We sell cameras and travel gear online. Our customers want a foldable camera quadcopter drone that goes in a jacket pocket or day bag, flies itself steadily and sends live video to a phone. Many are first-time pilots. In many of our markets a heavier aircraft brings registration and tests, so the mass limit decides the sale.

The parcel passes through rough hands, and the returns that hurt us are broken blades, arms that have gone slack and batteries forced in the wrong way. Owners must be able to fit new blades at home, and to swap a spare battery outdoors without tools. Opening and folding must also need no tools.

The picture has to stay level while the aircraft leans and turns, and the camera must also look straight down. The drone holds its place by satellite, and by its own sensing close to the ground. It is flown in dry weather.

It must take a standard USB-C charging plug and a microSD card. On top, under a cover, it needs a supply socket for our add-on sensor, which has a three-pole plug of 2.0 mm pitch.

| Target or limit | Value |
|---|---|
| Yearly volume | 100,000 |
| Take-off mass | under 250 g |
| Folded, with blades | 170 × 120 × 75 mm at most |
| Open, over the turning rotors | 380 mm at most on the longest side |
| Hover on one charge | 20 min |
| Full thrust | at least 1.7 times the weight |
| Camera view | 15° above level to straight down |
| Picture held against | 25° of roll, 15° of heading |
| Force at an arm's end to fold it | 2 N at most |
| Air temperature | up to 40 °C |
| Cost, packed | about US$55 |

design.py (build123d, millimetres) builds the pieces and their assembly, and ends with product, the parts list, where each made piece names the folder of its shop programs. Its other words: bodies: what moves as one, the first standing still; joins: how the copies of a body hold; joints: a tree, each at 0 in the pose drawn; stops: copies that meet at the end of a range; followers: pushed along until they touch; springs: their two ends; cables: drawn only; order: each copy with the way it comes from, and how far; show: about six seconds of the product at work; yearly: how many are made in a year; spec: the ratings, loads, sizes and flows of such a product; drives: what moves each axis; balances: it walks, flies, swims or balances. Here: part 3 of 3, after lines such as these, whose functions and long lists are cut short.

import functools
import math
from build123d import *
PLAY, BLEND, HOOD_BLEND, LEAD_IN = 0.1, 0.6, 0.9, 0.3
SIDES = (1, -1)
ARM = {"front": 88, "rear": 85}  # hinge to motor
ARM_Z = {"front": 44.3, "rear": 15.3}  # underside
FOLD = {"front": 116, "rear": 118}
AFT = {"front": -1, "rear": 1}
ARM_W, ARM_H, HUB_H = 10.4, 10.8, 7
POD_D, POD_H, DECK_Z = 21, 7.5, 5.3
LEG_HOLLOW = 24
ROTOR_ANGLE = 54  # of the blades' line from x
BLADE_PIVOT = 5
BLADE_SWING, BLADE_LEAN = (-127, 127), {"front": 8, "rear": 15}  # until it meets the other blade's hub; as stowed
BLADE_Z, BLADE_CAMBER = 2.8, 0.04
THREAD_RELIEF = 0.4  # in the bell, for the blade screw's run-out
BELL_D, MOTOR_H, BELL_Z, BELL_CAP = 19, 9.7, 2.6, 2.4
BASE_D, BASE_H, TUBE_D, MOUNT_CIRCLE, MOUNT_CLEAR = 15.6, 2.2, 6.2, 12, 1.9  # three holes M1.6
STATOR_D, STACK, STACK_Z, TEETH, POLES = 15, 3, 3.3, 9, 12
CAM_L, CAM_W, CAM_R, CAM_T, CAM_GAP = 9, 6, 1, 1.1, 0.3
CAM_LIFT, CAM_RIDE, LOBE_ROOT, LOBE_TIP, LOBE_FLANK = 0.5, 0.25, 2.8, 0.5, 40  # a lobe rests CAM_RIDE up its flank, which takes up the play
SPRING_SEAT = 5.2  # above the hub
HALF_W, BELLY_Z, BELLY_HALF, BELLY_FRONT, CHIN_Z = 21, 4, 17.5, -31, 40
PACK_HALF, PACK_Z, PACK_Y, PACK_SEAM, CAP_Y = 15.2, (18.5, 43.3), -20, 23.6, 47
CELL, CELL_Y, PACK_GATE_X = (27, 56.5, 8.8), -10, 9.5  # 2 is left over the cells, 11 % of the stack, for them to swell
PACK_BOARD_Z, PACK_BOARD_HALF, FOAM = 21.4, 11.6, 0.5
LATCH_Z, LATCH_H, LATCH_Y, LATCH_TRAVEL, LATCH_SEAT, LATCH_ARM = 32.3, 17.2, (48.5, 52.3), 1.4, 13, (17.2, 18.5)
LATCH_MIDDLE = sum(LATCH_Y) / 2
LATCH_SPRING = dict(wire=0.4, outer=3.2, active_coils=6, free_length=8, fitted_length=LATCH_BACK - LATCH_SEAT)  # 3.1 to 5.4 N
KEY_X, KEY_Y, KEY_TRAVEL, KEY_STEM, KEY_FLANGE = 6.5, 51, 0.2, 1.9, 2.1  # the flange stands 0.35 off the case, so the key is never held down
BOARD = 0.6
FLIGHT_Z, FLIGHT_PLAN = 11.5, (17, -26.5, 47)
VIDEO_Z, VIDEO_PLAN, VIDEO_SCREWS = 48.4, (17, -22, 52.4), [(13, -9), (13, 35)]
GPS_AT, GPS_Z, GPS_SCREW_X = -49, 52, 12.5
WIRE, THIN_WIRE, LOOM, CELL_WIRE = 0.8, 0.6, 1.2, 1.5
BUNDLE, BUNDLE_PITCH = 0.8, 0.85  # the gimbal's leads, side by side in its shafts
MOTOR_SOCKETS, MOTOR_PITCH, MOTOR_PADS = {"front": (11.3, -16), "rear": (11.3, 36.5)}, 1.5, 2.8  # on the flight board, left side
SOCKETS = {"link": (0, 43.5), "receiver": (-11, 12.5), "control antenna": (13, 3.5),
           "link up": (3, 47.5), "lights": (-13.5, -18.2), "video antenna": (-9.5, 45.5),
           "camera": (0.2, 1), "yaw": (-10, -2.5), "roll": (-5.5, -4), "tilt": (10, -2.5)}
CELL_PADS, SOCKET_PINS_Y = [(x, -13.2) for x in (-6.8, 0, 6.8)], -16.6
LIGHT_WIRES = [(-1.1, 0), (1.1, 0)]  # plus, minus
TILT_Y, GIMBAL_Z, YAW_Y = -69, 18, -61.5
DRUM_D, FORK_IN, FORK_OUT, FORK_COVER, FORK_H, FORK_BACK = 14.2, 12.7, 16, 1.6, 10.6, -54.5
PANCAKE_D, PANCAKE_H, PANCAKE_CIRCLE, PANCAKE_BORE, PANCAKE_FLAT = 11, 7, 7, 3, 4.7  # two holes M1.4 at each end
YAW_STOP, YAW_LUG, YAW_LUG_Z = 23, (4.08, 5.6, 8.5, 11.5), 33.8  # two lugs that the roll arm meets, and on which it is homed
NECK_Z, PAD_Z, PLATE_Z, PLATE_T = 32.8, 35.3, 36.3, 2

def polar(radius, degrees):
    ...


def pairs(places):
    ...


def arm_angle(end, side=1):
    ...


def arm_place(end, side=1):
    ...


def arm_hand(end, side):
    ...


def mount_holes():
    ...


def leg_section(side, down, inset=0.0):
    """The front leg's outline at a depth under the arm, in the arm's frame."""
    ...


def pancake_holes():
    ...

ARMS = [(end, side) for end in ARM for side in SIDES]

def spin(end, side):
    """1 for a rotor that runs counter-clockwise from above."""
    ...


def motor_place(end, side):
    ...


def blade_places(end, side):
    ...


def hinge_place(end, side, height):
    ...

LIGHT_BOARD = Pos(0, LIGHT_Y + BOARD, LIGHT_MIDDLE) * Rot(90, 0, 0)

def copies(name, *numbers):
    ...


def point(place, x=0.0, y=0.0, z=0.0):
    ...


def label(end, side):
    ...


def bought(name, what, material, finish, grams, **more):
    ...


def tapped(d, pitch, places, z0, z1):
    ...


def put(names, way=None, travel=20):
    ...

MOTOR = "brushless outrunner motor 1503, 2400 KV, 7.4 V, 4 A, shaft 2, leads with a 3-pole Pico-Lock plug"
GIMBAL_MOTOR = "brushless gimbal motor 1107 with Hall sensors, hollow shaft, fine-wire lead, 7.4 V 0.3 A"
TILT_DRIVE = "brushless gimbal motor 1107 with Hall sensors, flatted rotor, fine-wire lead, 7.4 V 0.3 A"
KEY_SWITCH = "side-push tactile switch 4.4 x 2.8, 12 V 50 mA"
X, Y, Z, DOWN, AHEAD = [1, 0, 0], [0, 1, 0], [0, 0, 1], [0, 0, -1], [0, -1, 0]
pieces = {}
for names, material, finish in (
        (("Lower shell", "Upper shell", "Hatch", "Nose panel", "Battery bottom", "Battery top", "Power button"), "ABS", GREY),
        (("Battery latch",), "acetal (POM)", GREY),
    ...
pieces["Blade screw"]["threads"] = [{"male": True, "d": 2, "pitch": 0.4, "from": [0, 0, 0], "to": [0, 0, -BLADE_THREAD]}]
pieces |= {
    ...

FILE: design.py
    **bought("Motor base", MOTOR, "aluminium", "dark grey anodised", 1, threads=tapped(1.6, 0.35, mount_holes(), 0, BASE_H)),
    **bought("Motor core", MOTOR, "silicon steel", "dark grey paint", 1.7),
    **bought("Motor winding", MOTOR, "copper", "copper", 1.5),
    **bought("Motor bearing", MOTOR, "bearing steel", "steel", 0.2),
    **bought("Motor bell", MOTOR, "aluminium and steel", "chrome", 3,
             threads=tapped(2, 0.4, pairs([(BLADE_PIVOT, 0)]), MOTOR_H - THREAD_RELIEF, MOTOR_H - BELL_CAP)),
    **bought("Motor magnets", MOTOR, "NdFeB", "nickel", 1.4),
    **bought("Motor shaft", MOTOR, "hardened steel", "steel", 0.3),
    **bought("Gimbal stator", GIMBAL_MOTOR, "aluminium, steel and copper", "black anodised", 1.3, threads=tapped(1.4, 0.3, pancake_holes(), 0, 1.8)),
    **bought("Gimbal rotor", GIMBAL_MOTOR, "steel and NdFeB", "black anodised", 1.3, threads=tapped(1.4, 0.3, pancake_holes(), PANCAKE_H, 5.2)),
    **bought("Tilt stator", TILT_DRIVE, "aluminium, steel and copper", "black anodised", 1.3, threads=tapped(1.4, 0.3, [(0, 0)], 0, 2.2)),
    **bought("Tilt rotor", TILT_DRIVE, "steel and NdFeB", "black anodised", 1.4),
    **bought("Camera module", "camera module, CMOS sensor with M7 lens and gyro, 3.3 V 0.3 W", "FR4, plastic and glass", "black plastic", 2.2),
    **bought("Camera window", "cover glass 19.6 x 12.2 x 0.4", "glass", "clear", 0.24),
    **bought("Flow camera", "optical flow camera module 8 x 8, 3.3 V 0.03 W", "plastic and glass", "black plastic", 0.5),
    **bought("Image processor", "image processor with memory, QFN-88 10 x 10, 3.3 V 0.9 W", "silicon in epoxy", "black plastic", 0.3),
    **bought("Thermal pad", "self-adhesive thermal pad 10 x 10 x 2, 3 W/mK", "filled acrylic rubber", "blue rubber", 0.5),
    **bought("WiFi module", "5 GHz Wi-Fi module BL-M8731BU, USB, 13 x 12.2, 3.3 V 0.7 W", "FR4 and nickel silver", "nickel", 0.6),
    **bought("WiFi pad", "self-adhesive thermal pad 10 x 10 x 1, 3 W/mK", "filled acrylic rubber", "blue rubber", 0.25),
    **bought("Satellite receiver", "GNSS receiver module with 18 x 18 x 2 patch antenna and compass, 5 V 0.15 W", "ceramic and FR4", "#c9b490 paint", 4.4),
    **bought("Antenna", "dual-band antenna, 2.4 and 5 GHz, on a coaxial lead with U.FL plug", "brass", "brass", 0.4),
    **bought("Cell", "lithium polymer pouch cell 882756, 3.7 V, 1700 mAh, 8 C", "foil pouch, lithium polymer", "silver foil", 27.5),
    **bought("Battery socket", "battery blade socket, 4 poles, 2.5 pitch, 7 A a pole", "PA9T and plated brass", "black plastic", 0.6),
    **bought("Battery plug", "battery blade header, 4 poles, 2.5 pitch, 7 A a pole", "PA9T and plated brass", "black plastic", 1),
    **bought("Key switch", KEY_SWITCH, "plastic and steel", "black plastic", 0.08),
    **bought("Key plunger", KEY_SWITCH, "plastic", "black plastic", 0.01),
}

bodies = {
    "airframe": [],
    "yaw": ["Gimbal rotor-1", "Roll arm-1", "Roll cover-1", "Fork screw-3", "Gimbal stator-2", *copies("Gimbal screw", 3, 4, 5, 6)],
    "roll": ["Gimbal rotor-2", "Fork-1", "Left fork cover-1", "Right fork cover-1", "Tilt stator-1",
             *copies("Gimbal screw", 7, 8, 9), *copies("Fork screw", 1, 2)],
    "camera": ["Tilt rotor-1", "Camera front-1", "Camera back-1", "Camera module-1", "Camera window-1", *copies("Camera screw", 1, 2)],
    "battery": ["Battery bottom-1", "Battery top-1", "Battery board-1", "Battery socket-1",
                "Key switch-1", "Cell pad-1", *copies("Cell", 1, 2), *copies("Latch spring", 1, 2)],
    "left latch": ["Battery latch-1"], "right latch": ["Battery latch-2"], "power button": ["Power button-1", "Key plunger-1"],
}

# The button only sits on the plunger, captive in the case, and the switch's own dome returns both
# Under the cells, the feet and the thermal pads the glue is double-sided tape, and the weld is ultrasonic
# Blade, motor and gimbal screws carry a patch of thread locker, which no join names
joins = [
    ["Hatch-1", "Upper shell-1", "snap"], ["Nose lens-1", "Nose panel-1", "glue"], ["Stripe guide-1", "Upper shell-1", "glue"],
    ["Left tail strip-1", "Upper shell-1", "glue"], ["Right tail strip-1", "Upper shell-1", "glue"],
    *([name, "Lower shell-1", "glue"] for name in copies("Foot", 1, 2, 3)),
    ["Antenna-1", "Left leg cover-1", "glue"], ["Antenna-2", "Right leg cover-1", "glue"],
    ["Battery plug-1", "Flight board-1", "solder"], ["Flow camera-1", "Flight board-1", "solder"], ["Image processor-1", "Video board-1", "solder"],
    ["Battery top-1", "Battery bottom-1", "weld"], ["Battery board-1", "Battery bottom-1", "glue"],
    ["Cell pad-1", "Battery board-1", "glue"], ["Cell-1", "Cell pad-1", "glue"], ["Cell-2", "Cell-1", "glue"],
    ["Battery socket-1", "Battery board-1", "solder"], ["Key switch-1", "Battery board-1", "solder"],
    ["Thermal pad-1", "Image processor-1", "glue"], ["Camera window-1", "Camera front-1", "glue"], ["Tilt rotor-1", "Camera front-1", "glue"],
    ["WiFi module-1", "Video board-1", "solder"], ["WiFi pad-1", "WiFi module-1", "glue"],
    *([name, "Lower shell-1", "press"] for name in copies("Hinge pin", 1, 2, 3, 4)),
]
joints = [
    {"name": "camera yaw", "type": "hinge", "on": "airframe", "moves": "yaw", "at": [0, YAW_Y, PAD_Z], "axis": Z, "range": [-YAW_STOP, YAW_STOP]},
    {"name": "camera roll", "type": "hinge", "on": "yaw", "moves": "roll", "at": [0, FORK_BACK, GIMBAL_Z], "axis": Y, "range": [-30, 30]},
    {"name": "camera tilt", "type": "hinge", "on": "roll", "moves": "camera", "at": [0, TILT_Y, GIMBAL_Z], "axis": X, "range": [-20, 90]},
    {"name": "battery", "type": "slide", "on": "airframe", "moves": "battery", "at": [0, CAP_Y, LATCH_Z], "axis": Y, "range": [0, 80], "comes_out": True,
     "after": {"left latch": LATCH_TRAVEL, "right latch": LATCH_TRAVEL}},
    {"name": "power button", "type": "slide", "on": "battery", "moves": "power button", "at": [KEY_X, KEY_Y, PACK_SEAM],
     "axis": AHEAD, "range": [0, KEY_TRAVEL], "holds_by": ["Key plunger-1", "Key switch-1"]},
]
stops = [{"joint": "battery", "at": 0, "between": ["Battery top-1", "Middle frame-1"]},
         *({"joint": "camera yaw", "at": way * YAW_STOP, "between": ["Roll arm-1", "Damper plate-1"]} for way in SIDES)]
# 8 mN m an ampere: 0.15 A steady, 0.3 A at the peak.
drives = [{"joint": f"camera {axis}", "by": by, "rated": 0.0012, "peak": 0.0025, "speed": 100} for axis, by in (
    ("yaw", ["Gimbal stator-1", "Gimbal rotor-1"]), ("roll", ["Gimbal stator-2", "Gimbal rotor-2"]), ("tilt", ["Tilt stator-1", "Tilt rotor-1"]))]
followers, springs, arm_groups, blade_steps = [], [], [], []

for n, side in enumerate(SIDES, 1):
    name, y = ("left latch", "right latch")[n - 1], LATCH_MIDDLE
    joints.append({"name": name, "type": "slide", "on": "battery", "moves": name,
                   "at": [side * HALF_W, y, LATCH_Z], "axis": [-side, 0, 0], "range": [0, LATCH_TRAVEL]})
    stops += [{"joint": name, "at": at, "between": [f"Battery latch-{n}", "Battery top-1"]} for at in (0, LATCH_TRAVEL)]
    springs.append({"copy": f"Latch spring-{n}", "from": ["battery", [side * LATCH_SEAT, y, LATCH_Z]],
                    "to": [name, [side * (LATCH_SEAT + LATCH_SPRING["fitted_length"]), y, LATCH_Z]]})


def stowed(end, side):
    """Before an arm folds, its rotor is turned across it and both blades are laid back along it, leaning away from the body."""
    name, start = label(end, side), -spin(end, side) * ROTOR_ANGLE
    along = arm_angle(end, side) + 180 + arm_hand(end, side) * BLADE_LEAN[end]
    turn = (along - start) % 180 - 90
    swing = (along - start - turn + 180) % 360 - 180
    return {f"{name} rotor": spin(end, side) * turn, f"{name} blade 1": swing, f"{name} blade 2": -swing}


blades_used = {1: 0, -1: 0}
for n, (end, side) in enumerate(ARMS, 1):
    name, way = label(end, side), spin(end, side)
    arm = f"{name.capitalize()} arm-1"
    cover = f"Rear arm cover-{n - 2}" if end == "rear" else f"{name.split()[1].capitalize()} leg cover-1"
    fixed = [*(f"Motor {part}-{n}" for part in ("base", "core", "winding")), *copies("Motor bearing", 2 * n - 1, 2 * n)]
    turning = [f"Motor {part}-{n}" for part in ("bell", "magnets", "shaft")]
    motor_screws = copies("Motor screw", 3 * n - 2, 3 * n - 1, 3 * n)
    cover_screws, blade_screws = (copies(kind, 2 * n - 1, 2 * n) for kind in ("Cover screw", "Blade screw"))
    aerial = [f"Antenna-{n}"] if end == "front" else []
    bodies |= {f"{name} arm": [arm, cover, *fixed, *motor_screws, *cover_screws, *aerial],
               f"{name} rotor": turning + blade_screws, f"{name} cam": [f"Hinge cam-{n}"]}
    first = stowed(end, side) | ({f"{label('rear', side)} fold": FOLD["rear"], **stowed("rear", side)} if end == "front" else {})
    joints += [
        {"name": f"{name} fold", "type": "hinge", "on": "airframe", "moves": f"{name} arm",
         "at": point(hinge_place(end, side, HUB_H / 2)), "axis": [0, 0, arm_hand(end, side)],
         "range": [0, FOLD[end]], "after": first, "holds_by": [f"Hinge cam-{n}", arm]},
        {"name": f"{name} cam", "type": "slide", "on": "airframe", "moves": f"{name} cam",
         "at": point(hinge_place(end, side, HUB_H)), "axis": Z, "range": [0, CAM_LIFT + PLAY]},
        {"name": f"{name} rotor", "type": "hinge", "on": f"{name} arm", "moves": f"{name} rotor",
         "at": point(motor_place(end, side), z=STACK_Z), "axis": [0, 0, way]}]
    stops += [{"joint": f"{name} fold", "at": at, "between": [arm, "Upper shell-1"]} for at in (0, FOLD[end])]
    followers.append({"joint": f"{name} cam", "between": [f"Hinge cam-{n}", arm], "toward": -1})
    springs.append({"copy": f"Hinge spring-{n}", "from": ["airframe", point(hinge_place(end, side, HUB_H + SPRING_SEAT))],
                    "to": [f"{name} cam", point(hinge_place(end, side, HUB_H + CAM_GAP + CAM_T))]})
    # 2400 rpm a volt gives 4 mN m an ampere: 2 A and 6,800 rpm in hover; the throttle ends at 3.5 A and 9,500 rpm, which lifts 1.2 N.
    drives.append({"joint": f"{name} rotor", "by": [fixed[0], turning[0]], "rated": 0.008, "peak": 0.014, "speed": 57000})
    for k, place in enumerate(blade_places(end, side), 1):
        blades_used[way] += 1
        bodies[f"{name} blade {k}"] = [f"Blade {'A' if way > 0 else 'B'}-{blades_used[way]}"]
        joints.append({"name": f"{name} blade {k}", "type": "hinge", "on": f"{name} rotor",
                       "moves": f"{name} blade {k}", "at": point(place, z=BLADE_Z), "axis": Z,
                       "range": sorted(way * angle for angle in BLADE_SWING), "holds_by": "load"})  # swings freely until spinning throws it straight
    stops += [{"joint": f"{name} blade {k}", "at": way * angle, "between": bodies[f"{name} blade 1"] + bodies[f"{name} blade 2"]}
              for k in (1, 2) for angle in BLADE_SWING]
    blade_steps += [put(bodies[f"{name} blade 1"] + bodies[f"{name} blade 2"], Z), put(blade_screws, Z)]
    lid = [{"group": f"{name} leg", "steps": [put([cover]), put(aerial, Z, 30)]}, put([f"@{name} leg"], DOWN)] if aerial else [put([cover], DOWN)]
    arm_groups.append({"group": f"{name} arm", "steps": [put([arm]), put(fixed + turning, Z), *lid, put(motor_screws + cover_screws, DOWN)]})

order = [
    put(["Lower shell-1"]), put(copies("Foot", 1, 2, 3), DOWN), put(copies("Damper", 1, 2, 3, 4), DOWN),
    {"group": "gimbal", "steps": [
        put(["Damper plate-1"]), put(["Gimbal stator-1", "Gimbal rotor-1"], DOWN), put(copies("Gimbal screw", 1, 2), Z),
        put(["Roll arm-1"], DOWN), put(copies("Gimbal screw", 3, 4), DOWN),
        put(["Gimbal stator-2", "Gimbal rotor-2"], AHEAD, 30), put(copies("Gimbal screw", 5, 6), Y),
        put(["Fork-1"], AHEAD, 30), put(copies("Gimbal screw", 7, 8), AHEAD, 30),
        {"group": "camera", "steps": [put(["Camera front-1"]), put(["Camera window-1"], AHEAD), put(["Camera module-1"], Y),
                                      put(["Camera back-1"], Y), put(copies("Camera screw", 1, 2), Y)]},
        put(["@camera"], AHEAD, 30),
        {"group": "tilt drive", "steps": [put(["Left fork cover-1"]), put(["Tilt stator-1", "Tilt rotor-1"], [-1, 0, 0]), put(["Gimbal screw-9"], X)]},
        put(["@tilt drive"], X), put(["Fork screw-1"], X), put(["Right fork cover-1"], [-1, 0, 0]), put(["Fork screw-2"], [-1, 0, 0]),
        put(["Roll cover-1"], Y), put(["Fork screw-3"], Y)]},
    put(["@gimbal"], DOWN, 50),
    put(copies("Hinge pin", 1, 2, 3, 4), Z), put(copies("Hinge shim", 1, 2, 3, 4), Z),
    {"group": "flight board", "steps": [put(["Flight board-1"]), put(["Battery plug-1"], Z), put(["Flow camera-1"], DOWN)]},
    put(["@flight board"], Z, 50), put(copies("Board screw", 1, 2), Z, 45),
    # The motors, the left antenna, the link and the receiver's loom are plugged in while the flight board lies open.
    *(step for group in arm_groups for step in (group, put([f"@{group['group']}"], Z, 60))),
    {"group": "core", "steps": [
        put(["Middle frame-1"]),
        {"group": "video board", "steps": [put(["Video board-1"]), put(["Image processor-1", "WiFi module-1"], Z), put(["Thermal pad-1", "WiFi pad-1"], Z)]},
        put(["@video board"], Z), put(copies("Board screw", 3, 4, 5, 6), Z), put(["Heat spreader-1"], Z), put(copies("Board screw", 7, 8), Z)]},
    put(["@core"], Z, 50), put(copies("Shell screw", 7, 8, 9, 10), DOWN),
    {"group": "battery", "steps": [
        put(["Battery bottom-1"]),
        {"group": "pack", "steps": [put(["Battery board-1"]), put(["Battery socket-1"], Z), put(["Key switch-1", "Key plunger-1"], Z),
                                    put(["Power button-1"], Y), put(["Cell pad-1"], Z), put(["Cell-1"], Z), put(["Cell-2"], Z)]},
        put(["@pack"], Z),
        {"group": "lid", "steps": [put(["Battery top-1"]), *(step for n, side in enumerate(SIDES, 1) for step in (
            {"group": f"latch {n}", "steps": [put([f"Battery latch-{n}"]), put([f"Latch spring-{n}"], [-side, 0, 0])]}, put([f"@latch {n}"], DOWN)))]},
        put(["@lid"], Z, 25)]},
    put(["@battery"], Y, 80),  # switched off
    put(copies("Hinge cam", 1, 2, 3, 4), Z), put(copies("Hinge spring", 1, 2, 3, 4), Z),
    {"group": "nose", "steps": [put(["Nose panel-1"]), put(["Nose lens-1"], Y), put(["Light board-1"], Y), put(copies("Board screw", 11, 12), Y)]},
    put(["@nose"], Z),
    {"group": "top", "steps": [
        put(["Upper shell-1"]), put(["Stripe guide-1"], DOWN, 50), put(["Left tail strip-1", "Right tail strip-1"], Z),
        put(["Satellite receiver-1"], DOWN, 45), put(copies("Board screw", 9, 10), DOWN, 45)]},
    put(["@top"], Z, 55), put(copies("Shell screw", 1, 2, 3, 4, 5, 6), DOWN, 45), put(["Hatch-1"], Z), *blade_steps,
]


def through(body, *points, place=Location()):
    return [[body, point(place, *p)] for p in points]


def cable(d, colour, *runs):
    return {"d": d, "finish": f"{colour} rubber", "through": [stop for run in runs for stop in run]}


def arm_run(end, side, y, z):
    """Along an arm's channel toward the hinge, round the pin's tube and out of the hub's window."""
    length, hand = ARM[end], arm_hand(end, side)
    straight = [(x, hand * y, z) for x in (length - 22, length - 33, length - 55, 14, 4)]
    return [*straight, *((*polar(3.1, hand * angle), z) for angle in (90, 130)), (*polar(5.4, hand * 175), z)]


# Supply rails, and what hangs on them:
#   VBAT 7.4 V, 4.5 A in hover and 11 A at the peak: two cells, a 15 A fuse and protection on the battery board, blade plug, flight board.
#     Four sensorless MOSFET bridges with gate drivers on the flight board, 3.5 A each: three phase wires through each arm to a locking
#     plug of 3.5 A a pole. No encoders or brakes. A shunt in each bridge lets the processor shut off a stalled motor.
#     Through a 2 A resettable fuse and the link (supply, return, serial pair): the video board's converter, its three gimbal drivers
#     of 0.3 A each, the light board (two wires) and, behind a 0.5 A resettable fuse of its own, the keyed accessory socket.
#   5 V, 0.5 A, from a converter on the flight board: satellite receiver (receiver loom), landing lamps.
#   3.3 V, 0.3 A, from a regulator on the flight board: processor, gyro, barometer, flow camera, radio and its amplifier (left leg's antenna).
#   3.3 V, 0.7 A, from a converter on the video board: image processor and its converters for 1.0 and 1.8 V, Wi-Fi (right leg's antenna),
#     camera and the gimbal motors' Hall sensors (in their leads).
#   There is no stop button: the power key opens the pack's switch, and each bridge stops when the processor's speed signal stops.
# The gimbal's leads are loose round bundles that twist freely in its shafts: nine micro-coaxial cores AWG 44 for the camera, seven stranded
# wires AWG 36 for each motor. Each ends in a plug of 2.4 x 1.1 in line with it, which passes the motors' bores
# The receiver's plugs have seven poles and the link's six, so they can't be swapped
# The cells' tabs are soldered to the battery board by short leads; a bead of silicone holds each soldered wire at its hole
cables = []
FLIGHT_TOP, VIDEO_TOP, PACK_TOP = FLIGHT_Z + BOARD, VIDEO_Z + BOARD, PACK_BOARD_Z + BOARD
SIDE_LANE, PLUG_LEVEL = 18.3, FLIGHT_TOP + 1  # between the frame and the shell; where wires leave a side-entry plug
for end, side in ARMS:
    length, hand, body = ARM[end], arm_hand(end, side), f"{label(end, side)} arm"
    for k, colour in enumerate(("red", "black", "yellow")):
        across, z = hand * (0.9 - 0.9 * k), 2.9 + 0.85 * k
        run = [(length - BASE_D / 2, across, DECK_Z + 0.5), (length - 12, across, DECK_Z + 0.45),
               (length - 17, across / 2 + hand * 1.5, (z + 5.8) / 2), *arm_run(end, side, 2.9, z)]
        z += ARM_Z[end]
        x, y = MOTOR_SOCKETS[end][0] + AFT[end] * (1 - k) * MOTOR_PITCH, MOTOR_SOCKETS[end][1]
        turn = (SIDE_LANE - x) / 2
        inboard = ([(x + 2, -29.6, z - 0.6), (x, -26.6, z - 5), (x, -26, 32), (x, -27, 19), (x, -26, 14.8), (x, -23, PLUG_LEVEL)] if end == "front" else
                   [(19.2, 34.4, z - 0.7), (SIDE_LANE, 38.5, 15.6 + 0.85 * k),
                    *((x + turn + u, y + 6.5 + v, PLUG_LEVEL + (180 - angle) / 120) for angle in range(0, 181, 45) for u, v in [polar(turn, angle)])])
        inboard += [(x, y, PLUG_LEVEL), (x, y - AFT[end] * MOTOR_PADS, FLIGHT_TOP)]
        cables.append(cable(WIRE, colour, through(body, *run, place=arm_place(end, side)), through("airframe", *((side * u, v, w) for u, v, w in inboard))))
for side in SIDES:
    leg, body = leg_section(side, LEG_HOLLOW).bounding_box().center(), f"{label('front', side)} arm"
    run = [(leg.X, leg.Y, 20 - LEG_HOLLOW), (leg.X, leg.Y, 0.6), (leg.X - 0.5, leg.Y + side, 2.1), (ARM["front"] + 1.2, -side * 2.4, 2.4), (ARM["front"] - 2, -side * 0.4, 2.2),
           (ARM["front"] - 7, 0, 2), (ARM["front"] - 14, side * 2.6, 2), *arm_run("front", side, 3.35, 2)]
    x, y = SOCKETS["control antenna" if side > 0 else "video antenna"]
    inboard = ([(17.2, -29.6, 45.6), (15.4, -26.8, 41), (16.6, -24.6, 28), (SIDE_LANE, -19, 19), (SIDE_LANE, y - 5, 15.6), (x + 2.6, y - 0.6, 14.4), (x, y, FLIGHT_TOP)]
               if side > 0 else
               [(-17.5, -30, 46.8), (-17.8, -24, 49), (-18, -15, 52), (-16.6, 16, 53.4), (-16.6, y - 7, 53.2), (x - 3.4, y - 0.6, 51.4), (x, y, VIDEO_TOP)])
    cables.append(cable(WIRE, "grey", through(body, *run, place=arm_place("front", side)), through("airframe", *inboard)))

yaw_top, roll_back, fork_lane = PAD_Z + PANCAKE_H, FORK_BACK + PANCAKE_H, FORK_BACK - 2.7


def from_video_board(socket, x, layer=0.0, y=0.0):
    """From a socket on the video board, past the accessory socket and forward under the receiver, to above the yaw motor."""
    (u, v), z = SOCKETS[socket], VIDEO_TOP + 1.4
    lane = math.copysign(6, u) + u / 4
    return through("airframe", (u, v, VIDEO_TOP), (u + (lane - u) * 0.7, v - 3, z), (lane, -11, z), (lane, -22, z), (lane * 0.6, -31, 48.6 + layer),
                   (x, -42, 47 + layer), (x, YAW_Y + y + 4, 47 + layer), (x, YAW_Y + y + 1.2, 45.8 + layer), (x, YAW_Y + y, yaw_top + 1 + layer))


def down_the_neck(x):
    """Through the yaw motor's hollow shaft and down the back of the roll arm."""
    return [*through("airframe", (x, YAW_Y, yaw_top - 3)),
            *through("yaw", (x, YAW_Y, PAD_Z - 0.6), (x, YAW_Y + 1, 32.4), (x, YAW_Y + 3.3, 31.4),
                     (x, roll_back - 1, 31.2), (x, roll_back + 1.9, 30), (x, roll_back + 3.1, 27))]


def through_roll_motor(x, side):
    bar = [(BUNDLE_PITCH / 2, FORK_BACK + 0.4, 0), (1.3, fork_lane + 0.8, 0.5), (3.6, fork_lane - 0.2, 1.4), (FORK_IN - 0.6, fork_lane + 0.5, 1.7),
           (FORK_OUT - 1.7, fork_lane - 0.4, 1.7), (FORK_OUT - 0.8, fork_lane - 2.7, 1.5)]
    return [*through("yaw", (x, roll_back + 3.1, 21.2), (x, roll_back + 2.2, 18.9), (x, roll_back, GIMBAL_Z), (side * BUNDLE_PITCH / 2, roll_back - 3, GIMBAL_Z)),
            *through("roll", *((side * u, v, GIMBAL_Z + w) for u, v, w in bar))]


def link_strand(k):
    """From the flight board round its tail, up beside the frame and over onto the video board."""
    (x, y), (u, v) = SOCKETS["link"], SOCKETS["link up"]
    x, u = x - 2 * k, u - 2 * k
    return through("airframe", (x, y - 2, FLIGHT_TOP), (x, y + 1, PLUG_LEVEL + 0.4), (x, 47.4, 14.2), (x + 2.6, 49.6 + 0.8 * k, 15.8), (11, 49.2 + k, 16.8),
                   (16, 46.6 + k, 17.2), (SIDE_LANE + 0.2, 42.4 + k, 19.6), (SIDE_LANE + 0.2, 39 + k, 27), (SIDE_LANE + 0.2, 39 + k, 45),
                   (SIDE_LANE - 0.2, 41 + k, 52), (13, 45 + k, 56), (u + 2.4, v, 57), (u, v, 54.6), (u, v, VIDEO_TOP))


receiver_x, receiver_y = SOCKETS["receiver"]
cables += [
    cable(BUNDLE, "black", from_video_board("yaw", 0, -1, 3.4)),
    cable(BUNDLE, "black", from_video_board("roll", -BUNDLE_PITCH), down_the_neck(-BUNDLE_PITCH),
          through("yaw", *((-BUNDLE_PITCH, roll_back + y, GIMBAL_Z + z) for y, z in ((3.1, 6.6), (2.2, 4.4), (0, 3.5))))),
    cable(BUNDLE, "black", from_video_board("tilt", BUNDLE_PITCH), down_the_neck(BUNDLE_PITCH), through_roll_motor(BUNDLE_PITCH, 1),
          through("roll", (FORK_OUT - 0.8, TILT_Y + PANCAKE_D / 2, GIMBAL_Z + 0.7))),
    cable(BUNDLE, "black", from_video_board("camera", 0), down_the_neck(0), through_roll_motor(0, -1),
          through("roll", (0.8 - FORK_OUT, TILT_Y + 3.2, GIMBAL_Z), (1.7 - FORK_OUT, TILT_Y + 0.9, GIMBAL_Z), (-12, TILT_Y, GIMBAL_Z)),
          through("camera", (-9, TILT_Y - 0.2, GIMBAL_Z), (-5, TILT_Y - 0.3, GIMBAL_Z))),
    cable(LOOM, "white", through("airframe", (0, GPS_AT + 10, GPS_Z - 1.5), (-1, -35, GPS_Z - 1.8), (-4, -28.4, 46), (-7, -24.4, 38), (-15, -23.4, 28),
                                 (-SIDE_LANE, -19, 21), (-SIDE_LANE, receiver_y - 7, 15.8), (receiver_x - 6, receiver_y - 1.6, 14.4),
                                 (receiver_x - 2, receiver_y, PLUG_LEVEL + 0.4), (receiver_x + 2, receiver_y, FLIGHT_TOP))),
    *(cable(WIRE, colour, link_strand(k)) for colour, k in (("red", -1), ("white", 0), ("black", 1))),
    *(cable(THIN_WIRE, colour, through("airframe", point(LIGHT_BOARD, *hole), (hole[0] - 0.5, -72, 48), (x - 6, -64, 47.6), (x - 9, -50, 47),
                                       (x - 12, -32, 49.5), *((SOCKETS["lights"][0] + x, SOCKETS["lights"][1] + y, VIDEO_TOP + z) for y, z in ((-6, 1.4), (-1, 1.4), (2, 0)))))
      for colour, x, hole in zip(("red", "black"), (-0.5, 0.5), LIGHT_WIRES)),
    *(cable(CELL_WIRE if x else WIRE, colour, through("battery", (x, CELL_Y, z), (x, y + 0.9, z - 1), (x, y, z - 4), (x, y, PACK_TOP)))
      for (x, y), colour, z in zip(CELL_PADS, ("black", "white", "red"), (PACK_TOP + 6, PACK_TOP + CELL[2] + 1.5, PACK_TOP + 13.5))),
]

rotors = [f"{label(*arm)} rotor" for arm in ARMS]
park = {joint: 1440 * (joint in rotors) + angle for arm in ARMS for joint, angle in stowed(*arm).items()}
product = {
    "name": "Folding camera quadcopter",
    "yearly": 100000,
    "pieces": pieces, "bodies": bodies, "joins": joins, "joints": joints, "stops": stops, "followers": followers, "springs": springs,
    "drives": drives, "cables": cables, "order": order, "balances": True,
    "show": [
        {"light": True, "move": {**dict.fromkeys(rotors, 480), "camera tilt": 90}, "seconds": 1.2, "steady": True},
        {"move": {**dict.fromkeys(rotors, 960), "camera tilt": 10, "camera yaw": 20, "camera roll": -25}, "seconds": 1.2, "steady": True},
        {"move": {**dict.fromkeys(rotors, 1300), "camera tilt": -15, "camera yaw": -20, "camera roll": 25}, "seconds": 0.9, "steady": True},
        {"move": {**park, "camera tilt": 0, "camera yaw": 0, "camera roll": 0}, "seconds": 0.7},
        {"move": {f"{label('rear', side)} fold": FOLD["rear"] for side in SIDES}, "seconds": 1},
        {"move": {f"{label('front', side)} fold": FOLD["front"] for side in SIDES}, "seconds": 1}],
    "spec": {"grams": 249, "volts": 7.4, "watts": 33, "run_hours": 0.33},
}
